# Front windscreen wiper linkage assembly

## Who needs it
A maker of small cars wants the whole front wiper drive as one unit: one electric motor, a linkage and two spindles, bolted in under the cowl in one step. The market is price-driven, so low cost matters greatly.

## Volume and maker
- 200,000 a year.
- The maker is a general car-parts firm. In house or nearby it has moulding, machining, casting, forging, extrusion, presswork, sintering, welding, rubber work, plating, painting and catalogue suppliers.

## Wiping
- Each spindle sweeps at least 70°.
- At least 40 full wipes a minute at low speed, and a faster second speed.
- At least 30 N·m at either spindle in mid-stroke, to push wet snow.
- After switch-off the blades run to the end of their stroke and stay there in the wind.
- A blade frozen at park may load its spindle with 70 N·m; nothing may stay bent.
- Spindle end play: 0.5 mm at most.

## Fixed by the car
Positions are in mm from the right spindle's tip: across (right positive), lengthwise, up.
- Left spindle tip: −444, −37, +2. The right spindle is upright; the left leans outward by 5.5°.
- Three M6 mounts, centred at −458, −68, −63; at 24, 27, −61; and at −12.5, −82, −149. Each bolt is parallel to the nearer spindle.
- Wiper arms: 1:3 taper for a 12 mm shaft, M8 × 1.25 nut.
- Electrics: plain 12 V from a switch and park relay. A sealed four-way plug takes 2.8 × 0.8 mm blades at 5 mm pitch: park, ground, low, high. The relay feeds the low wire until the park wire is grounded.

## Limits
- Room, with the linkage moving and without the harness: 630 × 240 × 180 mm.
- Mass: 3.5 kg at most.
- Rain, road salt and frost under the cowl.
- Motor hum must not pass into the body through metal.

## Design

## What the blades do to the linkage

The car supplies plain 12 V, so the motor turns one way and a crank makes the swing. I size for 80 N·m at a frozen spindle, above the 70 asked. At park the link rod pulls on a lever arm of 59 mm, so it carries 80 / 0.059 = 1,350 N. Snow that stops a blade just after the crank leaves dead centre may raise this to an estimated 1,500 N. Rods, levers and frame are drawn for that, with little or no reserve.

## Design decisions

**1. Two spindles from one crank.** A short drive rod (217 mm between balls) rocks the right lever. A long link rod (429 mm) runs from that lever to the left one. The alternative is both rods on the crank. A second ball on top of it needs 17.5 mm, and only 8.7 mm is free below the bracket. The crank would sit 9 mm lower, which fits the height but puts 17% more load on the output shaft's lower bush.

**2. Sweep and end of stroke.** A 50 mm crank on an 80 mm lever gives 2 × asin(50/80) = 77°. A 90 mm lever would give only 67°. The link joins 96 mm and 92 mm radii, so the left spindle sweeps 81°. Each stroke ends where crank and drive rod line up, so no stops are needed. The crank steps down 3.2 mm, and the drive rod passes 3 mm under the shaft's tip; a flat crank would leave 0.6 mm.

**3. Joints for a leaning spindle.** Plain pins would bind, because the left spindle leans and the link's ends lie at different heights. I use 13 mm steel balls in acetal sockets. Each socket's 12.5 mm lip stretches 4% to snap on, and a rubber boot covers the joint.

**4. A frame that resists twist.** The frame is a 20 × 1.5 mm steel tube with one bend. A pressed channel with the same 87 mm² section, in 2.5 mm sheet, has a twist stiffness of 87 × 2.5² / 3 = 180 mm⁴, against 7,500 for the tube. Die-cast housings plug into the tube's ends and are crimped into eight deep pockets each. A 2.5 mm S355 bracket carries the motor; its saddle is welded along 112 mm of tube, and its arm reaches the third mount.

**5. Blades that stay put.** A single-start worm gives 56:1 in one stage, so 2,500 rpm becomes 44.6 wipes a minute. Spur gears would need two stages of about 7.5:1 and would let the wind drive the motor. The worm's 4.8° lead holds down to a friction of tan 4.8° × cos 20° = 0.08, and near dead centre the blades have little leverage on the crank. A 25 N·m stall puts 25 / 0.0281 = 890 N of thrust on the worm. A 6001 ball bearing takes it both ways. The far end of the shaft runs in a self-aligning bush.

**6. Spindles.** They are 12 mm, in hardened 16MnCr5. At 80 N·m the 11 mm ring groove sees 306 MPa of shear, which would yield S355. The bushes are sintered bronze, 12 mm long and 68 mm apart between centres. At 1,500 N the left spindle's lower one carries about 1,930 N, or 13 MPa. A wave washer, 0.9 mm free in a 0.6 mm gap, takes out end play. An O-ring and a snap-on cap keep rain out.

**7. Parking without loose wires.** A brass track on the worm wheel rubs on two fingers. One stays on its ring; the other meets a 45° sector once a turn and grounds the park wire. Anywhere in that sector the blades stand within about 4° of the stroke's end. Four brass strips moulded into the cover form the plug's blades. Three of them also plug into the brush card as the cover goes on.

**8. Mounts.** Rubber grommets sit in both housings and the bracket's arm. Steel sleeves limit their squeeze to 0.5 mm.

## How the pieces are made

At 200,000 a year dies and moulds pay for themselves.

- **Housings, gear case (A380):** die cast and bored, the gear case also tapped; they need draft and cored walls.
- **Tube (S235):** cut and bent to a 60 mm radius, with straight ends for crimping.
- **Cover gasket:** die cut from foam sheet.
- **Bracket, can:** blanked and pressed, with one thickness and generous radii.
- **Levers, crank (5 mm S355), rods (1.5 mm galvanised):** progressive dies. The rods' flanges end short of the eyes.
- **Spindles, output shaft, ball studs, sleeves, bush seat:** cold headed; running surfaces are ground.
- **Worm shaft (C45):** headed, then the worm is cut.
- **Worm wheel:** acetal moulded on its knurled shaft, then hobbed.
- **Sockets, caps, cover:** injection moulded, the sockets directly in the rods' eyes.
- **Grommets, boots:** compression moulded.
- **Bushes:** sintered and oil-filled.
- **Track, fingers, terminals, bush retainer:** stamped strip.

**Bought:** wound armature, brush card with thermal breaker, magnets, ball bearing, O-ring seals, shims, rings, wave and lock washers, screws, nut, rivets, vent membrane and plug.

## Order of assembly

1. Weld bracket to tube and zinc plate them.
2. Press bushes into the housings, push the stubs into the tube in a jig, and crimp.
3. Rivet the ball studs; press and stake the levers on the spindles.
4. Add wave washer and shim, pass each spindle up its barrel, then fit O-ring, shim, ring and cap.
5. Build the armature with its brush card and bearing. Press the rear bush unit into the can and glue in the magnets.
6. Press two bushes into the gear case, fit the armature, then screw down card and can.
7. Turn the wheel into the worm, retain its shaft, grease the gears and clip on the cover.
8. Bolt the motor to the bracket. Run it to park, fit the crank and tighten its nut to 18 N·m.
9. Grease the sockets and snap on the rods.
10. Fit grommets, sleeves and plug; check sweep and park.

## Check against the brief

| Target | Verdict |
|---|---|
| Sweep 70° | Met: 77° right, 81° left |
| 40 wipes a minute | 44.6 at 2,500 rpm; speed under load to be tested |
| Faster second speed | Third brush provided; to be tested |
| 30 N·m in mid-stroke | 25 / 0.05 × 0.08 = 40 N·m right with rod and lever square; about 36 right and 34 left at the worst angle, from an estimated stall torque, which the wheel's teeth may not bear; to be tested once the wheel is changed |
| Runs to park and stays | To be tested in wind; the greased worm's friction must be measured against 0.08 |
| 70 N·m, frozen blade | Missed: the wheel's teeth may strip at stall, so it must change as set out below. The rest is drawn for 80; stresses to be worked out, then tested |
| End play 0.5 mm | Met: none at rest, 0.6 − 0.3 = 0.3 mm against the spring; shims in 0.1 mm steps take up tolerances |
| Spindles, mounts, arms, plug | Met as drawn: tips and mounts within 0.5 mm along each axis, lean 5.5°, 1:3 cones with M8 × 1.25, four 2.8 × 0.8 mm blades at 5 mm |
| 630 × 240 × 180 mm | Met: about 565 × 210 × 161 mm |
| 3.5 kg | About 3.0 kg, estimated; to be weighed |
| Rain, salt, frost | To be tested |
| No hum through metal | Rubber at every mount; to be tested. The left ear clears a flat body panel by only 0.5 mm, so the rubber's give under load must be worked out, and the ear's top edge lowered if it can touch |
| 200,000 a year | Processes suit it; capacity to be planned |
| Low cost | Not shown: pieces and tooling still to be costed |

**Trade-offs, and what stays open**

- At 1,500 N the tube is estimated just to reach yield, and the rods have little reserve. Both need thicker steel, not yet in the model, unless the stresses at bend, welds, crimps and eyes are worked out and show a reserve. Snow-load tests on samples follow.
- The wheel's tooth roots see an estimated 63 MPa at stall, close to acetal's strength, which falls as it warms, and teeth that strip in snow leave the driver without wipers. A single tooth that takes all 890 N at the pitch line, 1.25 mm above its 2.49 mm thick root, sees 6 × 890 × 1.25 / (12 × 2.49²) = 90 MPa. Before release the wheel needs a stronger plastic, or a larger module with a bigger gear case and a thicker worm that keeps the 4.8° lead, sized for a stall with the motor hot. Still to be worked out are how many teeth share the load, how strong the plastic stays when hot, and how it wears against the worm. The model has neither change yet: it still shows the acetal wheel with the weak teeth.
- The crank clears the motor bolts' heads by 1.0 mm, and by only 0.2 mm if its cone draws up the 0.8 mm it has left. It needs flatter bolt heads.
- The 1.5 mm can limits the magnets' flux. The stall torque this leaves must be worked out, and a flux ring added if it falls short.
- Only the gluing jig places the magnets, and the can is not keyed: fitted half a turn out, it would run the motor backwards. A key has to be added.
- Caps and sockets catch by only 0.3 and 0.25 mm a side, on sloping faces, so their pull-off force needs testing, and the catches must be deeper if it is too low.
- The cover's mould shuts off at 1° in three clip windows and will wear there.
- The crank's cone is milled, and armature and brush card are bought. Both cost money that in-house tooling could save.

design.py (build123d, millimetres) builds the pieces and their assembly, and ends with product, the parts list, where each made piece names the folder of its shop programs. Its other words: bodies: what moves as one, the first standing still; joins: how the copies of a body hold; joints: a tree, each at 0 in the pose drawn; flexible: thin and springy; loops: pins that close a linkage; couples: gears, screws, belts and cables; cables: drawn only; order: each copy with the way it comes from, and how far; show: about six seconds of the product at work; stands: false if it is held, hung or bolted down; part_of: the larger machine; yearly: how many are made in a year; spec: the ratings, loads, sizes and flows of such a product; turn: leaves its place by turning; lead: screwed in along its way. Part 1 of 2:

FILE: design.py
import math

from build123d import *


# Frame tube
tube_d, tube_wall, tube_z = 20, 1.5, 51
bend_x, bend_r, left_leg, right_x = -76, 60, 127, 235.5
left_lean, left_yaw = 5.5, 17
dent_r, dent_wall, dent_angles = 5, 1.3, (30, 150, 210, 330)
dent_row = [(13, 9, 1.8), (23, 14, 0.4), (33, 9, 1.8)]  # from the tube's end, straight length, depth

# Pivot housings; heights count from the top face of the lever
left = dict(stub_z=21, droop=3, neck=22.5, ear_angle=220, ear_z=72.5, ear_root=5.5)
right = dict(stub_z=28.5, droop=0, neck=26.5, ear_angle=228, ear_z=75, ear_root=5)
barrel_z, barrel_top, barrel_foot_d, barrel_d, spigot_d, spigot_h = 3.2, 86, 20, 22, 19, 2.5
cap_groove_d, cap_groove_w = 18, 1.3
neck_d, root_fillet, root_sections = 19, 5, [(4, 8.8, 17), (11, 9.4, 12.5), (20, 9.5, 9.5)]  # along the stub, half width, half height
stub_d, stub_length, stub_core_x, stub_core_d = 16.7, 45, 10, (8.4, 10.6)  # the core is blind, to keep water out of the barrel
ear_reach, ear_r, ear_top, ear_lip, cup_r, cup_fillet = 36.5, 18.5, 79, 1.8, 16, 0.6
cored_d, mouth_d, mouth_h = (12.6, 14.4), 15.8, 1.9  # bore as cast, at its middle and ends, and its 20 degree lead-in for bush and O-ring
draft_out, draft_in, gate_land = 1.5, 3, (6, 2)

# Mounts for M6 body bolts
grommet_d, grommet_h, grommet_round, grommet_recess = 31, 15, 3, (19, 1.2)
sleeve_d, sleeve_bore, sleeve_z = 10, 7, (-9.25, 7)
grommet_waist, grommet_bore, sleeve_flange_d = 24, 9.4, 21
sleeve_outline = [(sleeve_bore / 2, sleeve_z[0]), (sleeve_flange_d / 2, sleeve_z[0]), (sleeve_flange_d / 2, -grommet_h / 2),
                  (sleeve_d / 2, -grommet_h / 2), (sleeve_d / 2, sleeve_z[1]), (sleeve_bore / 2, sleeve_z[1])]

# Spindles; a wiper arm takes the M8 x 1.25 thread and the knurled 1:3 cone
shaft_d, journal_d, thread_d, thread_pitch, taper = 12, 11.94, 8, 1.25, 1 / 3
cone_z, thread_z, spindle_top, thread_point = 118, 126, 136, 0.5  # thread and knurl are rolled but drawn smooth
knurl_depth, knurl_margin = 0.25, 2  # each knurl ends short of its journal, so that its crests pass the bushes
spindle_head_d, spindle_head_h = 14.5, 3
seat_d, seat_grip, spindle_flange_d, spindle_flange_h = 12, 0.08, 18, 1.6  # the seat is knurled
bush_d, bush_h, bush_chamfer, punch_land, press_fit = 15, 12, 0.4, 0.15, 0.05
seal_cord, gland_h, washer_d, washer_t, ring_wire, ring_arc, groove_d, groove_w = 1.8, 2.6, 18, 1, 1, 335, 11, 1.1
groove_z = barrel_top + washer_t + ring_wire - groove_w  # the spindle hangs on its ring
wave_bore, wave_t, wave_free, waves = 12.2, 0.3, 0.9, 3  # 0.6 high when fitted, where it presses with 45 N
cap_brim_d, cap_brim_t, cap_hub_d, cap_hub_h, cap_h, cap_wall = 31, 1.4, 22, 6.2, 31, 0.8
cap_play, cap_beads, cap_bead_h, cap_bead_arc = 0.1, 3, 0.4, 60  # the beads slope both ways, to strip off the core

# Crank and levers
plate_t, plate_r, plate_w, k_factor = 5, 5, 23, 0.38  # the levers are as thick as the crank
crank_t, crank_r, crank_tip, crank_bends = plate_t, 50, 9.5, [(14, -20), (23.2, 20)]  # where each bend starts in the flat, and its angle
crank_eye_d, mark_d, mark_r = 30, 3, 19  # at park, a notch in the crank's eye points at a hole in the bracket
drive_r, left_r, left_bends = 80, 91, [(38, 5)]
link_r, link_offset = 96, -5  # second ball of the right lever
crank_angle, right_angle, left_angle = 183, -32, 126  # at the start of the park sector; the levers count from their stubs

# Ball joints and rods
ball_d, ball_z, ball_flat, stud_neck_d, stud_fillet, collar_d, collar_h = 13, 10, 5, 10, 1, 13, 3
rivet_d, rivet_play, rivet_head_d, rivet_head_h = 7, 0.2, 11, 1.4  # the shank swells into its hole
socket_r, socket_bottom, socket_round, socket_flange_d, socket_flange_z = 8.5, -7.5, 5, 20.5, 2
socket_bore, socket_lip_d, socket_top = 13.05, 12.5, 3.3  # the lip stretches 4% to snap over the ball
rod_t, rod_w, drive_rod_h, link_rod_h, rod_r, eye_d = 1.5, 19, 6.5, 9, 1.5, 25
ramp_start, ramp_end = (17, 3.5), 40  # the flanges rise from each eye: distance and height, distance
boot_inside = [(9.7, 1), (9.7, 2.3), (8.7, 3.5), (5.6, 3.6), (4.7, 4.6)]
boot_outside = [(4.7, 5.2), (6, 6.4), (9.2, 5.6), (11.8, 3), (11.8, 1)]

# Bracket; heights count from the underside of the motor seat
bracket_z, bracket_t, bracket_r, boss_hole_d = 34, 2.5, 2.5, 28
arm_tip, arm_angle = (223, -82), -15
arm_rows = [(-145, 0, 8), (-80, -16.5, -7.5), (-22, -26, -19)]  # knees: distance from the grommet, underside, rim
tray = [(-31, 17, 6), (-31, -73, 38), (72, -73, 60), (239, -107, 20), (249.5, -67.5, 20), (155, -41, 100), (60, 17, 6)]
tip_opening, tongue_r = (-115, 5), 16.5
bead_r, bead_y, bead_crest = 10, 2, [(-150, 1), (-127, 0.5), (-80, -11.5), (-36, -18.5), (-20, -24.5)]
saddle_x, saddle_y, saddle_slope, relief_w = (-25, 87), -16, 45, 6

# Gear case; sizes count from the output shaft at the feet of the legs
output_at = (13, -26)
case_r, case_x, case_front, case_bottom, case_floor, case_top, case_wall, case_fillet = 34, (-24, 25), -58, 26.5, 29, 46.5, 3.5, 4.5
boss_d, boss_z, leg_d, leg_r, leg_angles = 20, (-1, 30.5), 12, 25.5, (20, 160, 270)  # the rear legs stand just clear of the tube
leg_places = [(leg_r * math.cos(math.radians(a)), leg_r * math.sin(math.radians(a))) for a in leg_angles]
leg_thread, leg_tap_depth, leg_drill_depth, gate_size = 6, 13, 18, (16, 2)
leg_rib, pitches, drill_point = (4, 20), {3: 0.5, 4: 0.7, 6: 1}, 0.36
bell_x, bell_r, flange_back, flange_x, flange_r = 25.5, 27, 29.5, 38.5, 32.5
screw_r, screw_angle, screw_ear_r, can_thread = 36, 45, 6, 4
register_d, register_h, card_x, card_screw_r, card_thread, card_tap_depth = 56.8, 6.5, 38, 23, 3, 6.8
worm_hole_d, hole_length, bearing_boss_d, bearing_shoulder_d, card_boss_r, bell_depth = 16.7, 20, 34, 24, 4, 12
tongue_slot, tongue_y, slot_draft, tongue_rest = (9.5, 5.2, 2), -18.1, 2.5, (2.5, 7)  # way in and rest for the brush card's tongue
clip_places = [((case_x[0], -case_r), 270), ((15, case_front), 0),  # the first hangs under the connector
               *[((case_r * math.sin(math.radians(a)), -case_r * math.cos(math.radians(a))), a) for a in (140, 235)]]
clip_w, clip_t, clip_bottom, window_w, pinhole_d, catch_z, catch_h, catch_out = 15, 1.8, 30.5, 7.5, 1.1, 33, 9, 1
pad_x, pad_size, gusset_t, gusset_out = -10.5, (10, 10, 1.6), 4, 0.6

# Lock washers, by thread; each is as wide as the head of its screw
lock_d, lock_t = {3: (3.2, 5.5), 4: (4.3, 7), 6: (6.4, 10)}, {3: 0.45, 4: 0.5, 6: 0.7}  # bore and outside, thickness

# Worm gear; its lead angle, 4.8 degrees, holds the blades
module, teeth, pressure_angle, backlash = 1, 56, 20, 0.2
tooth_gain = 0.3  # the plastic teeth are so much thicker than half a pitch, and the steel thread thinner
worm_pitch_d, worm_d, worm_z, wheel_w, wheel_ribs = 12, 13.8, 37, 12, 8
lead_angle = math.degrees(math.asin(module / worm_pitch_d))
lead = math.pi * module / math.cos(math.radians(lead_angle))
wheel_r, worm_gap = teeth * lead / math.tau, lead / 2 + tooth_gain + backlash
worm_y = -wheel_r - worm_pitch_d / 2
wheel_top, wheel_web, wheel_rim_r, hub_d, hub_z = worm_z + wheel_w / 2, 3, 24.5, 18, (30.6, 45)
crank_z, output_cone, output_tip = -13, (-12.2, -6), -23  # the crank as bedded on the knurl, with 0.8 of draw left
undercut_d, undercut_w, nut_flats, nut_h, nut_flange = 6.4, 1.8, 13, 8, (17.9, 1.8)  # the nut passes over the undercut

# Motor; lengths count along the worm from the middle of the wheel
can_d, can_wall, can_end, can_corner, nose_d, nose_end = 60, 1.5, 121, 12, 23, 133
can_stock, nose_round = 0.1, 3.5  # the bore of the nose is drawn small and then sized
worm_ends, worm_relief, relief_r, shaft_collar_d, seat_end, core_bore, tail_d, tail_z = (-12, 12), 4, 1, 14.1, 40.5, 11, 8, (119, 130.5)
bearing_bore, race_d, bearing_d, bearing_w, bearing_fit = 12, 17.1, 28, 8, 0.006  # a 6001 on a k5 seat takes the thrust both ways
circlip_bore, circlip_d, circlip_t = 11.5, 15, 1  # DIN 471 for a 12 mm shaft
rear_bush_d, rear_bush_h, rear_bush_z, rear_band, seat_hole_d, running_fit = 14, 8, 126.8, (13.7, 4.2), 12, 0.04  # a ball that aligns itself in its seat
retainer_z, retainer_t, retainer_bore, retainer_slot, retainer_fingers = 122.8, 0.4, 11.7, (16, 2.5), 6  # drawn free, into the bush
retainer_d, retainer_play, seat_lip = 18.6, 0.15, (17.6, 0.6)  # the seat's lip is rolled over to a stop, so that the retainer's rim can tilt
core_d, core_z, commutator_d, magnet_z, magnet_arc, air_gap = 42, (62, 102), 23, (59, 105), 130, 0.5
card_d, card_t, brush_angles, brush_size, holder_size = 51.5, 2, (90, 270, 330), (13, 5, 6), (10, 7, 10)
tongue, tongue_end = (7, 3, 1.2), 1  # it carries the card's three sockets into the gear room
core_slots, coil_overhang, bearing_seat_d, can_seal = 12, 10, bearing_d + 0.01, (56.5, 1.5)
bearing_x, nose_bore = card_x - bearing_w, nose_d - 2 * can_wall

# Cover and park switch
cover_top, rim_w, rim_h, cover_ribs = 51.5, 1.7, 1.2, [(-37, 44), (-49, 38)]  # ribs: y and length
cover_lip, cover_play, cover_spigot = 1.2, 0.15, 1.2  # the outer lip stops on the case, the inner one enters it
over_travel = 0.3  # the cover can be pushed so far past where its clips latch
gasket_t, gasket_room = 2.5, 1.7  # the foam lies between the lips, and is drawn free, into the case
cover_wall, vent_at, vent_d, membrane_d, membrane_t = 2, (22, -6), 2, 8, 0.3
post_at, post_size, post_gap = (14, -43), (17, 7, 10.5), 4.5
header_neck, neck_pocket, plug_x, plug_size, plug_recess = (24, 7.5), (4, 9), -30.5, (26.5, 32, 16), (8, 2, 10)
header, header_end, header_wall, plug_play = (12.5, 27.5, 4), -47, 1.3, 0.1  # the plug's nose seals inside it
plug_tail, plug_catch_x, plug_catch_out, plug_latch = 11.5, -36, 0.8, [(-1.5, (23, 10, 5)), (-8.5, (9, 10, 9.5))]
latch_pockets, latch_pocket = [(-8.5, 9.5), (-0.5, 5), (6, 5)], (5, 7, 3)
harness = [((-98, worm_y, 56), [-1, 0, 0]), ((-122, -34, 50.5), [-1, -0.1, -0.4]), ((-142, -36, 38.5), [-1, -0.1, -0.85]), ((-160, -38, 19), [-1, -0.1, -1.3])]
terminal_w, terminal_t, terminal_tip, terminal_pitch, blade_z = 2.8, 0.8, -42.5, 5, 35  # 2.8 mm flat blades at both ends
track_t, track_r, sector_r, sector_angle, track_peg_r, peg_d, peg_play = 0.5, 18.5, 25, 45, 11.5, 2, 0.2
finger_t, finger_r, finger_w, finger_length, finger_bends = 0.3, 1, 4.5, 30.5, [(12, -25), (23.8, 25)]
finger_root, finger_offsets, finger_preload = -18.7, (19.5, 14.5), 5  # bent so many degrees further than they sit
lap_at, finger_peg_at, contact_at = 2.5, 9.5, 28  # along a finger
contact_d, contact_h, contact_shank, lap_head_h = 3, 1.2, 1.5, 0.3
ceiling, cover_inset, blade_y = cover_top - cover_wall, case_wall + cover_play + cover_lip, worm_y + tongue_y
header_z = ceiling + terminal_t / 2
terminal_ys = [worm_y + terminal_pitch * (1.5 - i) for i in range(4)]  # park, ground, low speed, high speed
terminal_xs = [finger_root + lap_at, *[finger_offsets[1] - terminal_pitch * i for i in range(3)]]  # where each turns off


def rounded(*corners):
    """A face from corners (x, y) or (x, y, radius)."""
    with BuildSketch() as sketch:
        Polygon(*[corner[:2] for corner in corners], align=None)
        for x, y, *radius in corners:
            if radius:
                fillet(sketch.vertices().sort_by_distance((x, y, 0))[0], radius[0])
    return sketch.sketch


def teardrop(root_r, end_r, reach):
    """Two circles along x and the tangents between them."""
    side = Vector(1, 0).rotate(Axis.Z, math.degrees(math.acos((root_r - end_r) / reach)))
    a, b = side * root_r, side * end_r + Vector(reach, 0)
    with BuildSketch() as sketch:
        with BuildLine():
            ThreePointArc(a, (-root_r, 0), (a.X, -a.Y))
            Line((a.X, -a.Y), (b.X, -b.Y))
            ThreePointArc((b.X, -b.Y), (reach + end_r, 0), b)
            Line(b, a)
        make_face()
    return sketch.sketch


def turned(*corners, arc=360):
    """A solid about z from corners (r, z) or (r, z, radius)."""
    with BuildPart() as part:
        with BuildSketch(Plane.XZ):
            add(rounded(*corners))
        revolve(revolution_arc=arc)
    return part.part


def ring(bore, outside, height):
    with BuildPart() as part:
        with BuildSketch():
            Circle(outside / 2)
            Circle(bore / 2, mode=Mode.SUBTRACT)
        extrude(amount=height)
    return part.part


def drafted(sketch, z, height, angle):
    """A sketch drawn up or down from z, narrowing as it goes."""
    with BuildPart() as part:
        extrude(sketch, height)
        draft(part.faces().filter_by(Plane.XY, reverse=True), Plane((0, 0, 0), z_dir=(0, 0, height)), angle)
    return Pos(0, 0, z) * part.part


def pin(d, z, height, angle=0):
    """A round boss or core drawn up or down from z."""
    return turned((0, z), (d / 2, z), (d / 2 - abs(height) * math.tan(math.radians(angle)), z + height), (0, z + height))


def allowance(angle, t, r):
    return math.radians(abs(angle)) * (r + k_factor * t)


def beyond(bends, t=plate_t, r=plate_r):
    """Where the end of a flat blank lies once it is bent."""
    place = Location()
    for x, angle in bends:
        z = t + r if angle > 0 else -r
        place *= Pos(x, 0, z) * Rot(0, -angle, 0) * Pos(-x - allowance(angle, t, r), 0, -z)
    return place


def folded(flat, bends, t=plate_t, r=plate_r):
    """A flat blank given its thickness and bent across x."""
    with BuildPart() as part:
        extrude(flat, t)
        for x, angle in reversed(bends):
            end = split(bisect_by=Plane.YZ.offset(x + allowance(angle, t, r)), mode=Mode.PRIVATE)
            split(bisect_by=Plane.YZ.offset(x), keep=Keep.BOTTOM)
            revolve(part.faces().sort_by(Axis.X)[-1], Axis((x, 0, t + r if angle > 0 else -r), (0, -angle, 0)), abs(angle))
            add(beyond([(x, angle)], t, r) * end)
    return part.part


def stub_place(side):
    return Pos(0, 0, side["stub_z"]) * Rot(0, side["droop"], 0)


def ear_place(side):
    return Rot(0, 0, side["ear_angle"]) * Pos(ear_reach, 0, side["ear_z"])


def rod_place(start, end):
    along = end.position - start.position
    return Plane(start.position, x_dir=along, z_dir=along.cross(Vector(0, 0, 1).cross(along))).location


# Places
flip, on_base = Rot(180, 0, 0), (Align.CENTER, Align.CENTER, Align.MIN)
tube_at, gear_at = Pos(bend_x, 0, tube_z), Pos(*output_at, bracket_z + bracket_t)
left_stub = Rot(0, -left_lean, 0) * Rot(0, 0, left_yaw) * Rot(0, left["droop"], 0) * Pos(-left_leg, 0, 0)
right_stub = Pos(right_x - bend_x, 0, 0) * Rot(0, 0, 180)
left_pivot, right_pivot = tube_at * left_stub * stub_place(left).inverse(), tube_at * right_stub * stub_place(right).inverse()
left_end, right_end = (left_stub * Pos(left["neck"], 0, 0)).position, (right_stub * Pos(right["neck"], 0, 0)).position
arm = Pos(*arm_tip) * Rot(0, 0, arm_angle)
worm_axis = Pos(0, worm_y, worm_z) * Rot(0, 90, 0)
crank_at = gear_at * Pos(0, 0, crank_z) * Rot(0, 0, crank_angle)
crank_step = beyond(crank_bends, crank_t, crank_t)
crank_hole = 2 * crank_r - (crank_step * Pos(crank_r, 0, 0)).position.X
link_hole = Vector(link_r, 0).rotate(Axis.Z, link_offset)
half = plate_w / 2
left_outline = [(-half, -half, 8), (left_r + half, -half, 8), (left_r + half, half, 8), (-half, half, 8)]
right_outline = [(-half, -half, 8), (link_r + half, link_hole.Y - half - 1, 10), (link_r + half, half, 18), (-half, half, 8)]
left_lever_at = left_pivot * Pos(0, 0, -plate_t) * Rot(0, 0, left_angle)
right_lever_at = right_pivot * Pos(0, 0, -plate_t) * Rot(0, 0, right_angle)
studs = [crank_at * crank_step * Pos(crank_hole, 0, 0) * flip, right_lever_at * Pos(drive_r, 0, 0) * flip,
         right_lever_at * Pos(link_hole) * Pos(0, 0, plate_t), left_lever_at * beyond(left_bends) * Pos(left_r, 0, 0) * flip]
balls = [stud * Pos(0, 0, ball_z) for stud in studs]
drive_length, link_length = (balls[1].position - balls[0].position).length, (balls[3].position - balls[2].position).length
can_screws = list(PolarLocations(screw_r, 2, screw_angle))
card_screws = list(PolarLocations(card_screw_r, 2))
track_pegs = list(PolarLocations(track_peg_r, 3, 90))
frame_middle = Pos((plug_x + terminal_xs[1]) / 2, worm_y, ceiling)
terminals = [Pos(x, y, ceiling) * Rot(0, 0, -90) for x, y in zip(terminal_xs, terminal_ys)]
fingers = [Rot(0, 0, 90 * n) * Pos(finger_root, -offset, ceiling - finger_t) for n, offset in enumerate(finger_offsets)]
laps = [at * Pos(lap_at, 0, finger_t + terminal_t) * flip for at in fingers]
header_mouth = Pos(header_end, worm_y, header_z) * Rot(0, 90, 0)
plug_catch = Pos(plug_catch_x, worm_y, header_z + header[0] / 2) * Rot(0, -90, 0) * Rot(0, 0, 90)
clips = [Pos(*at) * Rot(0, 0, angle) for at, angle in clip_places]


def dents(side, r):
    """Four rows of two crimp dents round a stub; the wall between the two of a row sinks a little"""
    with BuildPart() as row:
        for x, length, depth in dent_row:
            with BuildSketch(Pos(side["neck"] + x, tube_d / 2 + dent_r - depth)) as half_slot:
                SlotCenterToCenter(length, 2 * r)
                split(bisect_by=Plane.ZX)
            revolve(axis=Axis(half_slot.sketch.edges().sort_by(Axis.Y)[0]))
    return [Rot(angle, 0, 0) * row.part for angle in dent_angles]


def tube_body(inset, crimped):
    with BuildPart() as body:
        with BuildLine():
            FilletPolyline(right_end, (0, 0, 0), left_end, radius=bend_r)
        with BuildSketch(Plane.YZ.offset(right_end.X)):
            Circle(tube_d / 2 - inset)
        sweep()
        if crimped:
            for stub, side in ((left_stub, left), (right_stub, right)):
                add([stub * dent for dent in dents(side, dent_r + min(inset, dent_wall))], mode=Mode.SUBTRACT)
    return body.part


def make_tube(crimped=True):
    with BuildPart() as tube:
        add(tube_body(0, crimped))
        add(tube_body(tube_wall, crimped), mode=Mode.SUBTRACT)
    return tube.part


def above_arm(column, lift=0):
    """All that lies above the bracket's underside (column 1) or rim (column 2)."""
    knees = [(row[0], row[column] + lift, 30 + way * lift) for row, way in zip(arm_rows, (1, -1, -1))]
    with BuildPart() as room:
        with BuildSketch(Plane.XZ):
            add(rounded((-320, knees[0][1]), *knees, (60, knees[-1][1]), (60, 30), (-320, 30)))
        extrude(amount=150, both=True)
    return arm * room.part


def tray_body(inset):
    """The room above the tray's lower face, or with an inset of one thickness above its upper face."""
    with BuildPart() as body:
        with BuildSketch():
            add(rounded(*tray))
            if inset:
                offset(amount=-inset)
        extrude(amount=40, both=True)
        add(above_arm(1, inset), mode=Mode.INTERSECT)
        floor = [edge for face in body.faces() if face.normal_at().Z < -0.5 for edge in face.edges()]
        fillet([edge for edge in floor if floor.count(edge) == 1], bracket_r + bracket_t - inset)
        with BuildLine() as path:
            FilletPolyline([(arm * Pos(x, bead_y, z - bead_r)).position for x, z in bead_crest], radius=60)
        with BuildSketch(Plane(path.line @ 0, x_dir=arm.y_axis.direction, z_dir=path.line % 0)):
            Circle(bead_r - bracket_t + inset)
        sweep(mode=Mode.SUBTRACT)
    return body.part


def saddle_body(inset, margin=0):
    """The same for the saddle, which rises from the seat and wraps the back of the tube."""
    r, z, slope = tube_d / 2 + bracket_t - inset, tube_z - bracket_z, math.radians(saddle_slope)
    foot = (r - (z - inset) * math.cos(slope)) / math.sin(slope)
    with BuildPart() as body:
        with BuildSketch(Plane.YZ.offset(saddle_x[0] - margin)):
            add(rounded((saddle_y, inset), (foot, inset, 2 * bracket_r - inset), (r, inset + (r - foot) * math.tan(slope), r), (r, z + 2), (saddle_y, z + 2)))
        extrude(amount=saddle_x[1] - saddle_x[0] + 2 * margin)
    return body.part


def make_bracket(pierced=True):
    with BuildPart() as bracket:
        add(tray_body(0))
        add([tray_body(bracket_t), above_arm(2)], mode=Mode.SUBTRACT)
        with BuildSketch():
            with Locations(arm):
                Polygon((0, 0), *[Vector(80, 0).rotate(Axis.Z, angle) for angle in tip_opening], align=None)
                Circle(tongue_r, mode=Mode.SUBTRACT)
            with Locations((saddle_x[1] + relief_w, saddle_y)):
                Rectangle(200, 60, align=(Align.MAX, Align.MIN))
        extrude(amount=40, both=True, mode=Mode.SUBTRACT)
        add(saddle_body(0) - saddle_body(bracket_t))
        if pierced:
            with BuildSketch():
                with Locations(arm):
                    Circle(grommet_waist / 2)
                with Locations(output_at):
                    Circle(boss_hole_d / 2)
                    with Locations(*leg_places):
                        Circle(1.1 * leg_thread / 2)
                    with PolarLocations(mark_r, 1, crank_angle - 180):
                        Circle(mark_d / 2)
            extrude(amount=40, both=True, mode=Mode.SUBTRACT)
    return bracket.part

def stub_core(side):
    """The core that hollows a stub; it draws square to the barrel."""
    z, end = (stub_place(side) * Pos(side["neck"] + stub_length / 2, 0)).position.Z, side["neck"] + stub_length + 1
    return Pos(0, 0, z) * Rot(0, 90, 0) * turned((0, stub_core_x), (stub_core_d[0] / 2, stub_core_x), (stub_core_d[1] / 2, end), (0, end))

def housing_casting(side):
    shoulder, stub_end, ear_z, ear_root = barrel_top - spigot_h, side["neck"] + stub_length, side["ear_z"], side["ear_root"]
    with BuildPart() as ear:
        outline = teardrop(barrel_d / 2 - 0.3, ear_r, ear_reach)
        add([drafted(outline, 0, height, draft_out) for height in (ear_top - ear_z, -ear_root)])
        split(bisect_by=Plane((0, 0, -ear_root), z_dir=(ear_lip - ear_root, 0, ear_reach + ear_r)))
        cup = teardrop(barrel_d / 2 - 0.3 - ear_r + cup_r, cup_r, ear_reach)
        add([drafted(cup, way * bracket_t / 2, way * grommet_h / 2, -draft_in) for way in (1, -1)], mode=Mode.SUBTRACT)
        fillet(ear.edges().filter_by(lambda edge: abs(abs(edge.center().Z) - bracket_t / 2) < 0.01), cup_fillet)
        with Locations((ear_reach, 0)):
            Hole(grommet_waist / 2)
    with BuildPart() as stub:
        for x, half_w, half_h in root_sections:
            with BuildSketch(Plane.YZ.offset(x)):
                Ellipse(half_h, half_w, rotation=90)
        loft()
        add(Rot(0, 90, 0) * turned((0, x), (neck_d / 2, x), (neck_d / 2, side["neck"]), (stub_d / 2, side["neck"]),
                                   (stub_d / 2, stub_end - 2), (stub_d / 2 - 1, stub_end), (0, stub_end)))
        add(dents(side, dent_r + dent_wall), mode=Mode.SUBTRACT)
    with BuildPart() as casting:
        add(turned((0, barrel_z), (barrel_foot_d / 2, barrel_z), (barrel_d / 2, ear_z), (barrel_d / 2 - 0.25, shoulder),
                   (spigot_d / 2, shoulder), (spigot_d / 2, barrel_top), (0, barrel_top)))
        add(stub_place(side) * stub.part)
        fillet(casting.edges(Select.NEW).filter_by(GeomType.BSPLINE), root_fillet)
        add(Pos(0, 0, ear_z) * Rot(0, 0, side["ear_angle"]) * ear.part)
        with Locations(ear_place(side).position - Vector(ear_r - 1, 0)):
            Box(2, *gate_land)
        add([cored_bore(barrel_z, barrel_top), stub_core(side)], mode=Mode.SUBTRACT)
    return casting.part


def cored_bore(low, high):
    middle, end = cored_d[0] / 2, cored_d[1] / 2
    return turned((0, low), (mouth_d / 2, low), (end, low + mouth_h), (middle, (low + high) / 2), (end, high - mouth_h), (mouth_d / 2, high), (0, high))


def housing(side):
    with BuildPart() as part:
        add(housing_casting(side))
        Hole(bush_d / 2)
        add(Pos(0, 0, barrel_top - spigot_h) * ring(cap_groove_d, barrel_d, cap_groove_w), mode=Mode.SUBTRACT)
    return part.part


def make_left_housing():
    return housing(left)


def make_right_housing():
    return housing(right)


def make_grommet():
    r, top, lip, (recess_d, recess_h) = grommet_d / 2, grommet_h / 2, bracket_t / 2, grommet_recess
    return turned((grommet_bore / 2, -top), (r, -top, grommet_round), (r, -lip), (grommet_waist / 2, -lip), (grommet_waist / 2, lip), (r, lip),
                  (r, top, grommet_round), (recess_d / 2, top), (recess_d / 2 - recess_h, top - recess_h), (grommet_bore / 2, top - recess_h))


def make_sleeve():
    return turned(*sleeve_outline)


def make_bush():
    r = (bush_d + press_fit) / 2
    end = [(shaft_d / 2, 0), (r - punch_land - bush_chamfer, 0), (r - punch_land, bush_chamfer), (r, bush_chamfer)]
    return turned(*end, *[(x, bush_h - z) for x, z in reversed(end)])


def make_wave_washer():
    """At its free height."""
    rise, turns = (wave_free - wave_t) / 2, [math.radians(angle) for angle in range(0, 360, 15)]
    with BuildLine() as rims:
        for r in (wave_bore / 2, washer_d / 2):
            Spline([(r * math.cos(a), r * math.sin(a), rise * math.cos(waves * a) - wave_t / 2) for a in turns], periodic=True)
    with BuildPart() as washer:
        add(Solid.extrude(Face.make_surface_from_curves(*rims.edges()), (0, 0, wave_t)))
    return washer.part


def ring_groove(z):
    return Pos(0, 0, z) * ring(groove_d, bush_d, groove_w)


def rivet_tail(d, head_d, head_h, staked, play=0):
    """Outline of a shank through a lever, with its head or with the length that will make it."""
    if staked:
        return [(0, -plate_t - head_h), (head_d / 2 - 0.6, -plate_t - head_h), (head_d / 2, -plate_t), (d / 2, -plate_t), (d / 2, 0)]
    end = -(plate_t * d ** 2 + head_h * (head_d - 0.6) ** 2) / (d - play) ** 2
    return [(0, end), ((d - play) / 2, end), ((d - play) / 2, 0)]


def threaded_end(root, tip, rolled, run_out=thread_pitch):
    """Outline of an M8 end with its run-out and point, or of the blank that the thread is rolled on."""
    blank, way = (thread_d - 0.65 * thread_pitch) / 2, math.copysign(1, tip - root)
    start, end = root + way * run_out, tip - way * thread_point
    return [(blank, root), *[(blank, start), (thread_d / 2, start), (thread_d / 2, end)] * rolled, (blank, end), (blank - thread_point, tip), (0, tip)]


def spindle_outline(staked, stock=0):
    r = journal_d / 2 + stock
    return [*rivet_tail(seat_d + seat_grip, spindle_head_d, spindle_head_h, staked), (spindle_flange_d / 2, 0),
            (spindle_flange_d / 2, spindle_flange_h), (r, spindle_flange_h), (r, cone_z - 2 * stock / taper),
            ((journal_d - taper * (thread_z - cone_z)) / 2, thread_z), *threaded_end(thread_z, spindle_top, not stock)]


def make_spindle(staked=True):
    with BuildPart() as spindle:
        add(turned(*spindle_outline(staked)))
        add(ring_groove(groove_z), mode=Mode.SUBTRACT)
    return spindle.part


def make_snap_ring():
    with BuildPart() as part:
        with BuildSketch(Plane.XZ):
            with Locations(((groove_d + ring_wire) / 2, ring_wire / 2)):
                Circle(ring_wire / 2)
        revolve(revolution_arc=ring_arc)
    return part.part


def o_ring(bore, cord):
    with BuildPart() as part:
        Torus((bore + cord) / 2, cord / 2)
    return part.part


def make_water_cap():
    seat, bore, roof = spigot_d / 2 + cap_play, shaft_d / 2 + 0.15, cap_hub_h - 1.2
    with BuildPart() as cap:
        add(turned((seat, 0), (cap_brim_d / 2, 0), (cap_brim_d / 2, cap_wall), (cap_hub_d / 2, cap_brim_t), (cap_hub_d / 2 - 0.2, cap_hub_h, 1.5),
                   (bore + cap_wall + 0.4, cap_hub_h, 1.5), (bore + cap_wall, cap_h), (bore, cap_h), (bore + 0.3, roof), (seat - 0.2, roof), (seat, spigot_h)))
        with PolarLocations(0, cap_beads):
            add(turned((seat + 0.1, 0), (seat + 0.1, cap_groove_w + 0.1), (seat - cap_bead_h, cap_groove_w - cap_bead_h),
                       (seat - cap_bead_h, cap_groove_w / 2), arc=cap_bead_arc))
    return cap.part


def make_left_lever():
    with BuildSketch() as flat:
        add(rounded(*left_outline))
        Circle(seat_d / 2, mode=Mode.SUBTRACT)
        with Locations((left_r, 0)):
            Circle(rivet_d / 2, mode=Mode.SUBTRACT)
    return folded(flat.sketch, left_bends)


def make_right_lever():
    with BuildPart() as lever:
        with BuildSketch():
            add(rounded(*right_outline))
            Circle(seat_d / 2, mode=Mode.SUBTRACT)
            with Locations((drive_r, 0), link_hole):
                Circle(rivet_d / 2, mode=Mode.SUBTRACT)
        extrude(amount=plate_t)
    return lever.part


def output_cone_r(z):
    return (journal_d - taper * (output_cone[1] - z)) / 2


def crank_flat():
    with BuildSketch() as flat:
        add(rounded((0, -half), (crank_hole + crank_tip, -half, 2.5), (crank_hole + crank_tip, half, 2.5), (0, half)))
        Circle(crank_eye_d / 2)
        fillet(flat.vertices().filter_by_position(Axis.X, 1, crank_eye_d / 2), 6)
        with Locations((-crank_eye_d / 2 - mark_d / 2, 0)):
            Circle(crank_t / 2, mode=Mode.SUBTRACT)
    return flat.sketch


def make_crank():
    with BuildPart() as crank:
        add(folded(crank_flat(), crank_bends, crank_t, crank_t))
        Cone(output_cone_r(crank_z), output_cone_r(crank_z + crank_t), crank_t, align=on_base, mode=Mode.SUBTRACT)
        with Locations(crank_step * Pos(crank_hole, 0, crank_t)):
            Hole(rivet_d / 2)
    return crank.part


def stud_section(staked):
    with BuildSketch() as section:
        with Locations((0, ball_z)):
            Circle(ball_d / 2)
        Rectangle(ball_d, ball_z + ball_flat, align=Align.MIN, mode=Mode.INTERSECT)
        add(rounded(*rivet_tail(rivet_d, rivet_head_d, rivet_head_h, staked, rivet_play), (collar_d / 2, 0), (collar_d / 2, collar_h),
                    (stud_neck_d / 2, collar_h), (stud_neck_d / 2, ball_z), (0, ball_z)))
        fillet(section.vertices().filter_by(lambda v: abs(v.X - stud_neck_d / 2) < 0.01), stud_fillet)
    return section.sketch


def make_ball_stud(staked=True):
    with BuildPart() as stud:
        revolve(Plane.XZ * stud_section(staked))
    return stud.part


def rod(length, height):
    with BuildPart() as part:
        with BuildSketch(Plane.YZ):
            for inset, mode in ((0, Mode.ADD), (rod_t, Mode.SUBTRACT)):
                with Locations((0, inset)):
                    RectangleRounded(rod_w - 2 * inset, 3 * height, rod_r + rod_t - inset, align=(Align.CENTER, Align.MIN), mode=mode)
        extrude(amount=length)
        with BuildSketch(Plane.XZ):
            ramp = [(ramp_start[0], 0), ramp_start, (ramp_end, height)]
            Polygon(*ramp, *[(length - x, z) for x, z in reversed(ramp)], align=None)
        extrude(amount=rod_w, both=True, mode=Mode.INTERSECT)
        with BuildSketch():
            add(rod_web(length))
        extrude(amount=rod_t)
    return part.part


def rod_web(length):
    with BuildSketch() as web:
        Rectangle(length, rod_w - 2 * (rod_r + rod_t), align=(Align.MIN, Align.CENTER))
        with Locations((0, 0), (length, 0)):
            Circle(eye_d / 2)
            fillet(web.vertices().filter_by(lambda v: abs(v.Y) > 1), 5)
            Circle(socket_r, mode=Mode.SUBTRACT)
    return web.sketch


def make_drive_rod():
    return rod(drive_length, drive_rod_h)


def make_link_rod():
    return rod(link_length, link_rod_h)


def make_socket():
    with BuildPart() as socket:
        add(turned((0, socket_bottom), (socket_r, socket_bottom, socket_round), (socket_r, socket_top), (0, socket_top)))
        Cylinder(socket_flange_d / 2, 2 * socket_flange_z)
        add(Pos(0, 0, -rod_t / 2) * ring(2 * socket_r, eye_d, rod_t), mode=Mode.SUBTRACT)
        add(Solid.make_sphere(socket_bore / 2, angle1=-70), mode=Mode.SUBTRACT)
        add(turned((0, 0), (socket_lip_d / 2, 0), (socket_lip_d / 2, socket_top - 1),
                   (socket_lip_d / 2 + 0.6, socket_top), (0, socket_top)), mode=Mode.SUBTRACT)
    return socket.part


def make_boot():
    return turned(*boot_inside, *boot_outside)


def case_outline(inset=0, end=case_x[1]):
    with BuildSketch() as sketch:
        Circle(case_r - inset)
        add(rounded((case_x[0] + inset, 0), (case_x[0] + inset, case_front + inset, 9 - inset), (end - inset, case_front + inset, 6.5 - inset), (end - inset, 0)))
        fillet(sketch.vertices().filter_by_position(Axis.Y, -case_r, -1), 2 + inset)
    return sketch.sketch


def flange_outline():
    with BuildSketch() as sketch:
        with PolarLocations(0, 2, screw_angle):
            add(teardrop(flange_r, screw_ear_r, screw_r))
    return sketch.sketch


def catch(width, length, out, crest=None):
    """A ramp along z that stands out toward -y, runs level from its crest and ends in a square face at z = 0."""
    with BuildPart() as part:
        with BuildSketch(Plane.YZ):
            Polygon((1, 0), (-out, 0), (-out, crest or 0.3 * length), (0.3, length), (1, length), align=None)
        extrude(amount=width / 2, both=True)
    return part.part


def bell_core(stock):
    """The room for brush card, bearing, worm and tongue."""
    face, top = card_x, flange_x + register_h
    with BuildPart() as core:
        add(turned((0, bell_x + 3), (bell_r - 3, bell_x + 5, 1.5), (bell_r - 1.1, flange_back + 4), (bell_r - 0.5, top), (0, top)))
        rib = Pos(-2 * card_boss_r, 0) * drafted(teardrop(card_boss_r, card_boss_r, 4 * card_boss_r), face, -bell_depth, -draft_in)
        add([pin(bearing_boss_d, face, -bell_depth, -draft_in), *[at * rib for at in card_screws]], mode=Mode.SUBTRACT)
        add(worm_axis.inverse() * pin(2 * case_r + 5, 0, 80), mode=Mode.SUBTRACT)
        add([pin(bearing_seat_d - stock, face, stock - bearing_w, 5 * stock), pin(bearing_shoulder_d + 1, face, -bearing_w - 1, draft_in),
             pin(worm_hole_d, face, -hole_length, draft_in), Pos(0, tongue_y) * drafted(slab(*tongue_slot), face, -hole_length, slot_draft)])
    return worm_axis * core.part


def gear_case_casting(stock=0):
    crest = worm_y - flange_r - gusset_out
    gusset = rounded((case_x[1] - 1, case_front + 1), (flange_back + 2, crest, 1), (flange_x - 1, crest), (flange_x - 1, case_front + 1))
    with BuildPart() as bell:
        extrude(flange_outline(), flange_x + stock)
        add(turned((0, bell_x), (bell_r - 1, bell_x + 2), (bell_r, flange_back), (45, flange_back + 2), (45, 45), (0, 45)), mode=Mode.INTERSECT)
        add(pin(register_d + 2 * stock, flange_x, register_h, 5 * stock))
    with BuildPart() as room:
        add(drafted(case_outline(case_wall), case_top, case_floor - case_top, draft_in))
        fillet(room.edges().group_by(Axis.Z)[0], case_fillet / 3)
        add(Pos(terminal_xs[3], blade_y - 1) * drafted(slab(*tongue_rest, 1), worm_z - tongue[0] / 2 - 0.1, -6, -draft_in), mode=Mode.SUBTRACT)
    with BuildPart() as casting:
        add([drafted(case_outline(end=flange_back + 3), worm_z, z - worm_z, draft_out) for z in (case_top, case_bottom)])
        fillet(casting.edges().group_by(Axis.Z)[0], case_fillet)
        add([worm_axis * bell.part, *[drafted(gusset, worm_z, way * gusset_t / 2, draft_out) for way in (1, -1)]])
        add(pin(2 * case_r + 0.8, case_top, 30, -1), mode=Mode.SUBTRACT)
        add(pin(boss_d, boss_z[0], case_floor - boss_z[0], -1))
        for x, y in leg_places:
            add(Pos(x, y) * pin(leg_d, 0, case_floor, -1))
            add(Rot(0, 0, math.degrees(math.atan2(y, x))) * drafted(teardrop(leg_rib[0] / 2, leg_rib[0] / 2, math.hypot(x, y)), case_floor, -leg_rib[1], draft_out))
        add([at * Pos(0, 0, catch_z) * catch(window_w - 0.6, catch_h, catch_out, worm_z - catch_z) for at in clips])  # crests on the parting line
        add(Pos(pad_x, case_front, catch_z) * catch(*pad_size, worm_z - catch_z))
        add([room.part, bell_core(stock)], mode=Mode.SUBTRACT)
        add(pin(boss_d, case_floor, boss_z[1] - case_floor, draft_in))
        add(cored_bore(*boss_z), mode=Mode.SUBTRACT)
        with Locations(*leg_places):
            add([pin(leg_thread - 1.3, 0, leg_drill_depth - 1, 2.4), pin(leg_d - 4, boss_z[1], leg_drill_depth + 3 - boss_z[1], 4)], mode=Mode.SUBTRACT)
        with Locations((0, case_r - 1, worm_z - gate_size[1] / 2)):
            Box(gate_size[0], 2, gate_size[1])
    return casting.part


def tapped_hole(d, tapped, drilled):
    core = (d - pitches[d]) / 2
    return turned((0, 0), (d / 2, 0), (d / 2, tapped), (core, tapped), (core, drilled), (0, drilled + drill_point * core))


def make_gear_case():
    with BuildPart() as case:
        add(gear_case_casting())
        Hole(bush_d / 2)
        with Locations(*leg_places):
            add(tapped_hole(leg_thread, leg_tap_depth, leg_drill_depth), mode=Mode.SUBTRACT)
        with Locations(worm_axis):
            with Locations(*can_screws):
                add(pin(can_thread, flange_x, -10), mode=Mode.SUBTRACT)
            with Locations(*card_screws):
                add(Pos(0, 0, card_x) * flip * tapped_hole(card_thread, card_tap_depth, card_tap_depth + 1), mode=Mode.SUBTRACT)
    return case.part


def output_outline(stock=0):
    r, (small, large) = journal_d / 2 + stock, output_cone
    return [(0, hub_z[1]), (journal_d / 2, hub_z[1]), (journal_d / 2, hub_z[0]), (r, hub_z[0] - 0.3), (r, large + 2 * stock / taper),
            (output_cone_r(small), small), *threaded_end(small, output_tip, not stock, undercut_w)]


def make_output_shaft():
    """The cone and the wheel's seat are knurled but drawn smooth"""
    with BuildPart() as shaft:
        add(turned(*output_outline()))
        add(ring_groove(boss_z[0] - washer_t - groove_w), mode=Mode.SUBTRACT)
        add(Pos(0, 0, output_cone[0]) * ring(undercut_d, shaft_d, -undercut_w), mode=Mode.SUBTRACT)
    return shaft.part


def peg(grip, staked):
    """A plastic peg through a strip, with its hot-staked head or with the length that will make it."""
    r = peg_d / 2
    return turned((0, 0), (r, 0), (r, grip), (1.7 * r, grip), (1.3 * r, grip + 0.8), (0, grip + 0.8)) if staked else pin(peg_d, 0, grip + 1.8)


def track_outline():
    with BuildSketch() as sketch:
        Polygon((0, 0), *[Vector(0, -sector_r).rotate(Axis.Z, way * sector_angle / 2) for way in (-1, 1)], align=None)
        Circle(track_r)
        fillet(sketch.vertices().filter_by(lambda v: v.Y < -1), 0.5)
        Circle(hub_d / 2 + peg_play, mode=Mode.SUBTRACT)
    return sketch.sketch


def make_park_track():
    with BuildPart() as track:
        extrude(track_outline(), track_t)
        with Locations(*track_pegs):
            Hole((peg_d + peg_play) / 2)
    return track.part


def wheel_blank(staked):
    low, web, tip = wheel_top - wheel_w, wheel_top - wheel_web, wheel_r + module
    with BuildPart() as wheel:
        add(turned((journal_d / 2, hub_z[0]), (hub_d / 2 - 0.2, hub_z[0]), (hub_d / 2, web), (wheel_rim_r, web), (wheel_rim_r + 0.2, low),
                   (tip - 0.07, low), (tip, worm_z), (tip - 0.07, wheel_top),
                   (hub_d / 2 - 0.1, wheel_top), (hub_d / 2 - 0.2, hub_z[1]), (journal_d / 2, hub_z[1])))
        with PolarLocations(hub_d / 2 - 1, wheel_ribs):
            add(drafted(teardrop(1, 1, wheel_rim_r - hub_d / 2 + 1.5), web, -7, 1))
        extrude(Pos(0, 0, wheel_top) * offset(track_outline(), peg_play, mode=Mode.PRIVATE), -track_t, mode=Mode.SUBTRACT)
        add([at * Pos(0, 0, wheel_top - track_t) * peg(track_t, staked) for at in track_pegs])
    return wheel.part


def make_worm_wheel(staked=True):
    pressure = math.atan(math.tan(math.radians(pressure_angle)) / math.cos(math.radians(lead_angle)))
    twist = math.degrees(wheel_w * math.tan(math.radians(lead_angle)) / wheel_r)
    flank = []
    for r in (wheel_r - 1.25 * module, wheel_r, wheel_r + 1.1 * module):
        roll = math.acos(wheel_r * math.cos(pressure) / r)
        turn = (lead / 2 - tooth_gain) / (2 * wheel_r) + math.tan(roll) - roll - math.tan(pressure) + pressure
        flank.append((r * math.cos(turn), r * math.sin(turn)))
    other = [(x, -y) for x, y in flank]
    with BuildSketch() as gap:
        with BuildLine():
            ThreePointArc(*flank)
            ThreePointArc(*other)
            Line(flank[0], other[0])
            Line(flank[2], other[2])
        make_face()
    with BuildPart() as wheel:
        add(wheel_blank(staked))
        with Locations((0, 0, wheel_top - wheel_w)), PolarLocations(0, teeth, 180 / teeth):
            add(Solid.extrude_linear_with_rotation(gap.sketch.face(), (0, 0, 0), (0, 0, wheel_w), twist), mode=Mode.SUBTRACT)
    return wheel.part

def make_worm_shaft():
    root, crest, slope = worm_pitch_d / 2 - 1.25 * module, worm_d / 2, math.tan(math.radians(pressure_angle))
    collar, seat, core, tail = shaft_collar_d / 2, (bearing_bore + bearing_fit) / 2, (core_bore + press_fit) / 2, (tail_d - running_fit) / 2
    (step, end), relief, phase = tail_z, worm_ends[1] + worm_relief, wheel_w / 2 * math.tan(math.radians(lead_angle))
    flank = [(r, worm_gap / 2 + (r - worm_pitch_d / 2) * slope) for r in (root, crest + 0.3)]
    with BuildPart() as groove:
        with BuildLine():
            Helix(lead, lead, worm_pitch_d / 2)
        with BuildSketch(Plane.XZ):
            Polygon(*flank, *[(r, -z) for r, z in reversed(flank)], align=None)
        sweep(is_frenet=True)
    with BuildPart() as shaft:
        add(turned((0, worm_ends[0]), (crest, worm_ends[0]), (crest, worm_ends[1]), (0, worm_ends[1])))
        for turn in range(math.floor(worm_ends[0] / lead) - 1, math.ceil(worm_ends[1] / lead) + 1):
            add(Pos(0, 0, turn * lead + phase) * Rot(0, 0, 90) * groove.part, mode=Mode.SUBTRACT)
        add(turned((0, worm_ends[0]), (root - 0.1, worm_ends[0]), (root - 0.1, relief, relief_r), (collar, relief), (collar, bearing_x), (seat, bearing_x),
                   (seat, seat_end - 0.5), (core, seat_end), (core, step - 1), (tail, step), (tail, end - 0.4), (tail - 0.4, end), (0, end)))
        add(Pos(0, 0, card_x) * ring(circlip_bore, circlip_d, groove_w), mode=Mode.SUBTRACT)
    return shaft.part


def make_circlip():
    """Without its lugs"""
    return turned((circlip_bore / 2, 0), (circlip_d / 2, 0), (circlip_d / 2, circlip_t), (circlip_bore / 2, circlip_t), arc=ring_arc)


def make_rear_bush():
    with BuildPart() as bush:
        Sphere(rear_bush_d / 2)
        Cylinder(rear_band[0] / 2, rear_bush_h, mode=Mode.INTERSECT)
        Cylinder(rear_band[0] / 2, rear_band[1])
        Hole(tail_d / 2)
    return bush.part


def bush_seat_outline(rolled):
    """The seat stands on the floor of the can's nose; heights count from the middle of the bush."""
    r, floor, corner = (nose_bore + press_fit) / 2, nose_end - can_wall - rear_bush_z, nose_round - can_wall
    room, shoulder = rear_band[0] / 2 + 0.25, rear_band[1] / 2 + 0.3
    top, pocket, mouth, lip_t = retainer_z - rear_bush_z, (retainer_d + retainer_play) / 2, seat_lip[0] / 2, seat_lip[1]
    ledge, end = top + retainer_t + retainer_play, top - lip_t * (r ** 2 - mouth ** 2) / (r ** 2 - pocket ** 2)
    lip = [(pocket, top), (mouth, top), (mouth, top - lip_t), (r, top - lip_t)] if rolled else [(pocket, end), (r, end)]
    return [(0, shoulder), (room, shoulder), (room, ledge), (pocket, ledge), *lip, (r, floor - corner), (r - corner, floor), (0, floor)]


def make_bush_seat(rolled=True):
    with BuildPart() as seat:
        add(turned(*bush_seat_outline(rolled)))
        Sphere(rear_bush_d / 2, mode=Mode.SUBTRACT)
        Hole(seat_hole_d / 2)
    return seat.part


def make_bush_retainer():
    """A flat spring whose rim lies under the seat's lip and whose fingers hold the bush in its seat."""
    with BuildPart() as retainer:
        with BuildSketch():
            Circle(retainer_d / 2)
            Circle(retainer_bore / 2, mode=Mode.SUBTRACT)
            with PolarLocations(0, retainer_fingers // 2, angular_range=180):
                SlotOverall(*retainer_slot, mode=Mode.SUBTRACT)
        extrude(amount=retainer_t)
    return retainer.part


def can_body(inset):
    """All that lies inside the can's outer face, or with an inset of one wall inside its inner face."""
    r, nose, flange = can_d / 2 - inset, nose_d / 2 - can_stock - inset, flange_x + can_wall - inset
    return turned((0, flange_x - 10), (50, flange_x - 10), (50, flange), (r, flange, 2 + inset), (r, can_end - inset, can_corner - inset),
                  (nose, can_end - inset, 1.5 + inset), (nose, nose_end - inset, nose_round - inset), (0, nose_end - inset))


def make_can():
    with BuildPart() as can:
        extrude(flange_outline(), nose_end + 1)
        add(can_body(0) - can_body(can_wall), mode=Mode.INTERSECT)
        add(pin(nose_bore, nose_end - nose_round, can_end - nose_end), mode=Mode.SUBTRACT)
        with Locations(*can_screws):
            Hole(can_thread / 2 + 0.25)
    return can.part


def make_magnet():
    inner, outer = core_d / 2 + air_gap, can_d / 2 - can_wall - 0.05
    return turned((inner, magnet_z[0]), (outer, magnet_z[0]), (outer, magnet_z[1]), (inner, magnet_z[1]), arc=magnet_arc)


def make_armature():
    """Commutator, winding and laminations as one body"""
    bore, (front, back), coil = core_bore / 2, core_z, core_d / 2 - 3
    with BuildPart() as armature:
        add(turned((bore, seat_end), (commutator_d / 2 - 1.5, seat_end), (commutator_d / 2, seat_end + 1.5),
                   (commutator_d / 2, front - coil_overhang), (coil, front - coil_overhang, 6), (coil, front), (core_d / 2, front),
                   (core_d / 2, back), (coil, back), (coil, back + coil_overhang, 8), (bore, back + coil_overhang)))
        with Locations((0, 0, front)), PolarLocations(core_d / 2, core_slots):
            Box(4, 2, back - front, align=on_base, mode=Mode.SUBTRACT)
    return armature.part


def make_brush_card():
    """Its steel plate also clamps the bearing. Without its springs, chokes and breaker"""
    with BuildPart() as card:
        with Locations(*[Rot(0, 0, angle) * Pos((commutator_d + brush_size[0] - 1) / 2, 0, card_t + holder_size[2] / 2) for angle in brush_angles]):
            Box(*holder_size)
            Box(*brush_size)
        Hole(commutator_d / 2)
        add(ring(commutator_d + 1, card_d, card_t))
        with Locations(*card_screws):
            Hole(card_thread / 2 + 0.2)
        extrude(Pos(0, tongue_y) * slab(*tongue), tongue_end - card_x)
        with Locations(*[(0, tongue_y, x - card_x) for x in terminal_xs[1:]]):
            Box(tongue[0], terminal_t, terminal_w + 0.6, mode=Mode.SUBTRACT)
    return card.part


def make_cover_gasket():
    with BuildPart() as gasket:
        extrude(case_outline(cover_lip + cover_play) - case_outline(case_wall), gasket_t)
    return gasket.part


def terminal_bends(n):
    return [(terminal_ys[n] - blade_y - 1.5 * terminal_t, -90)] if n else []


def terminal_flat(n):
    """A track of the lead frame: along -y to the plug, along -x to a park finger, and along x to the brush card."""
    r, tip = terminal_w / 2, terminal_tip - terminal_xs[n]
    start = terminal_ys[n] - laps[n].position.Y if n < len(laps) else -r
    with BuildSketch() as flat:
        Polygon((-r, r), (-r, tip + 1.5), (0.6 - r, tip), (r - 0.6, tip), (r, tip + 1.5), (r, r), align=None)
        Polygon((start, -r), (r, -r), (r, r), (start, r), align=None)
        for x, angle in terminal_bends(n):
            end = x + allowance(angle, terminal_t, terminal_t) + ceiling - terminal_t - blade_z
            Polygon((0, -r), (end - 1.5, -r), (end, 0.6 - r), (end, r - 0.6), (end - 1.5, r), (0, r), align=None)
        fillet(flat.vertices().filter_by(lambda v: abs(v.X) < terminal_w and abs(v.Y) < terminal_w), terminal_t)
        if n < len(laps):
            with Locations((start, 0)):
                Circle(finger_w / 2)
                Circle(contact_shank / 2, mode=Mode.SUBTRACT)
    return flat.sketch


def terminal(n):
    return folded(terminal_flat(n), terminal_bends(n), terminal_t, terminal_t)


def make_park_terminal():
    return terminal(0)


def make_ground_terminal():
    return terminal(1)


def make_low_terminal():
    return terminal(2)


def make_high_terminal():
    return terminal(3)


def lead_frame():
    return [at * terminal(n) for n, at in enumerate(terminals)] + [at * make_finger_rivet() for at in laps]


def finger_flat():
    with BuildSketch() as flat:
        Rectangle(finger_length, finger_w, align=(Align.MIN, Align.CENTER))
        with Locations((finger_peg_at, 0)):
            Circle((peg_d + peg_play) / 2, mode=Mode.SUBTRACT)
        with Locations((lap_at, 0), (contact_at, 0)):
            Circle(contact_shank / 2, mode=Mode.SUBTRACT)
    return flat.sketch


def make_park_finger():
    return folded(finger_flat(), finger_bends, finger_t, finger_r)


def small_rivet(head_h, grip):
    r, shank = contact_d / 2, contact_shank / 2
    return turned((0, -head_h), (r, -head_h, 0.8 * head_h), (r, 0), (shank, 0), (shank, grip), (1.5 * shank, grip), (1.3 * shank, grip + 0.5), (0, grip + 0.5))


def make_contact_rivet():
    return small_rivet(contact_h, finger_t)


def make_finger_rivet():
    return small_rivet(lap_head_h, terminal_t + finger_t)


def slab(length, width, radius):
    with BuildSketch() as sketch:
        RectangleRounded(length, width, radius)
    return sketch.sketch


def header_section(inset):
    return slab(header[0] - 2 * inset, header[1] - 2 * inset, header[2] - inset)


def header_core():
    return header_mouth * drafted(header_section(header_wall), 0, plug_x - cover_wall - header_end, 0.6)


def neck_pockets(z, height):
    places = GridLocations(0, header_neck[0] / 2 - 1, 1, 2)
    return [Pos(plug_x + neck_pocket[0] / 2 + 0.2, worm_y) * at * drafted(slab(*neck_pocket, 0.8), z, height, 1) for at in places]


def side_window(depth):
    return Pos(0, 0, catch_z) * Box(window_w - 0.1, depth, catch_h - 0.5, align=(Align.CENTER, Align.MAX, Align.MIN), mode=Mode.PRIVATE)


def clip_cores():
    """The window of a clip, and the pinholes in its two roots."""
    return [Pos(0, -clip_t / 2 - 0.8) * drafted(slab(window_w, clip_t + 1.4, 0.2), catch_z, cover_top + 2 - catch_z, -1),
            *[Pos(way * (clip_w + window_w + 1) / 4, -pinhole_d) * pin(pinhole_d, cover_top, -2.5, 1) for way in (1, -1)]]
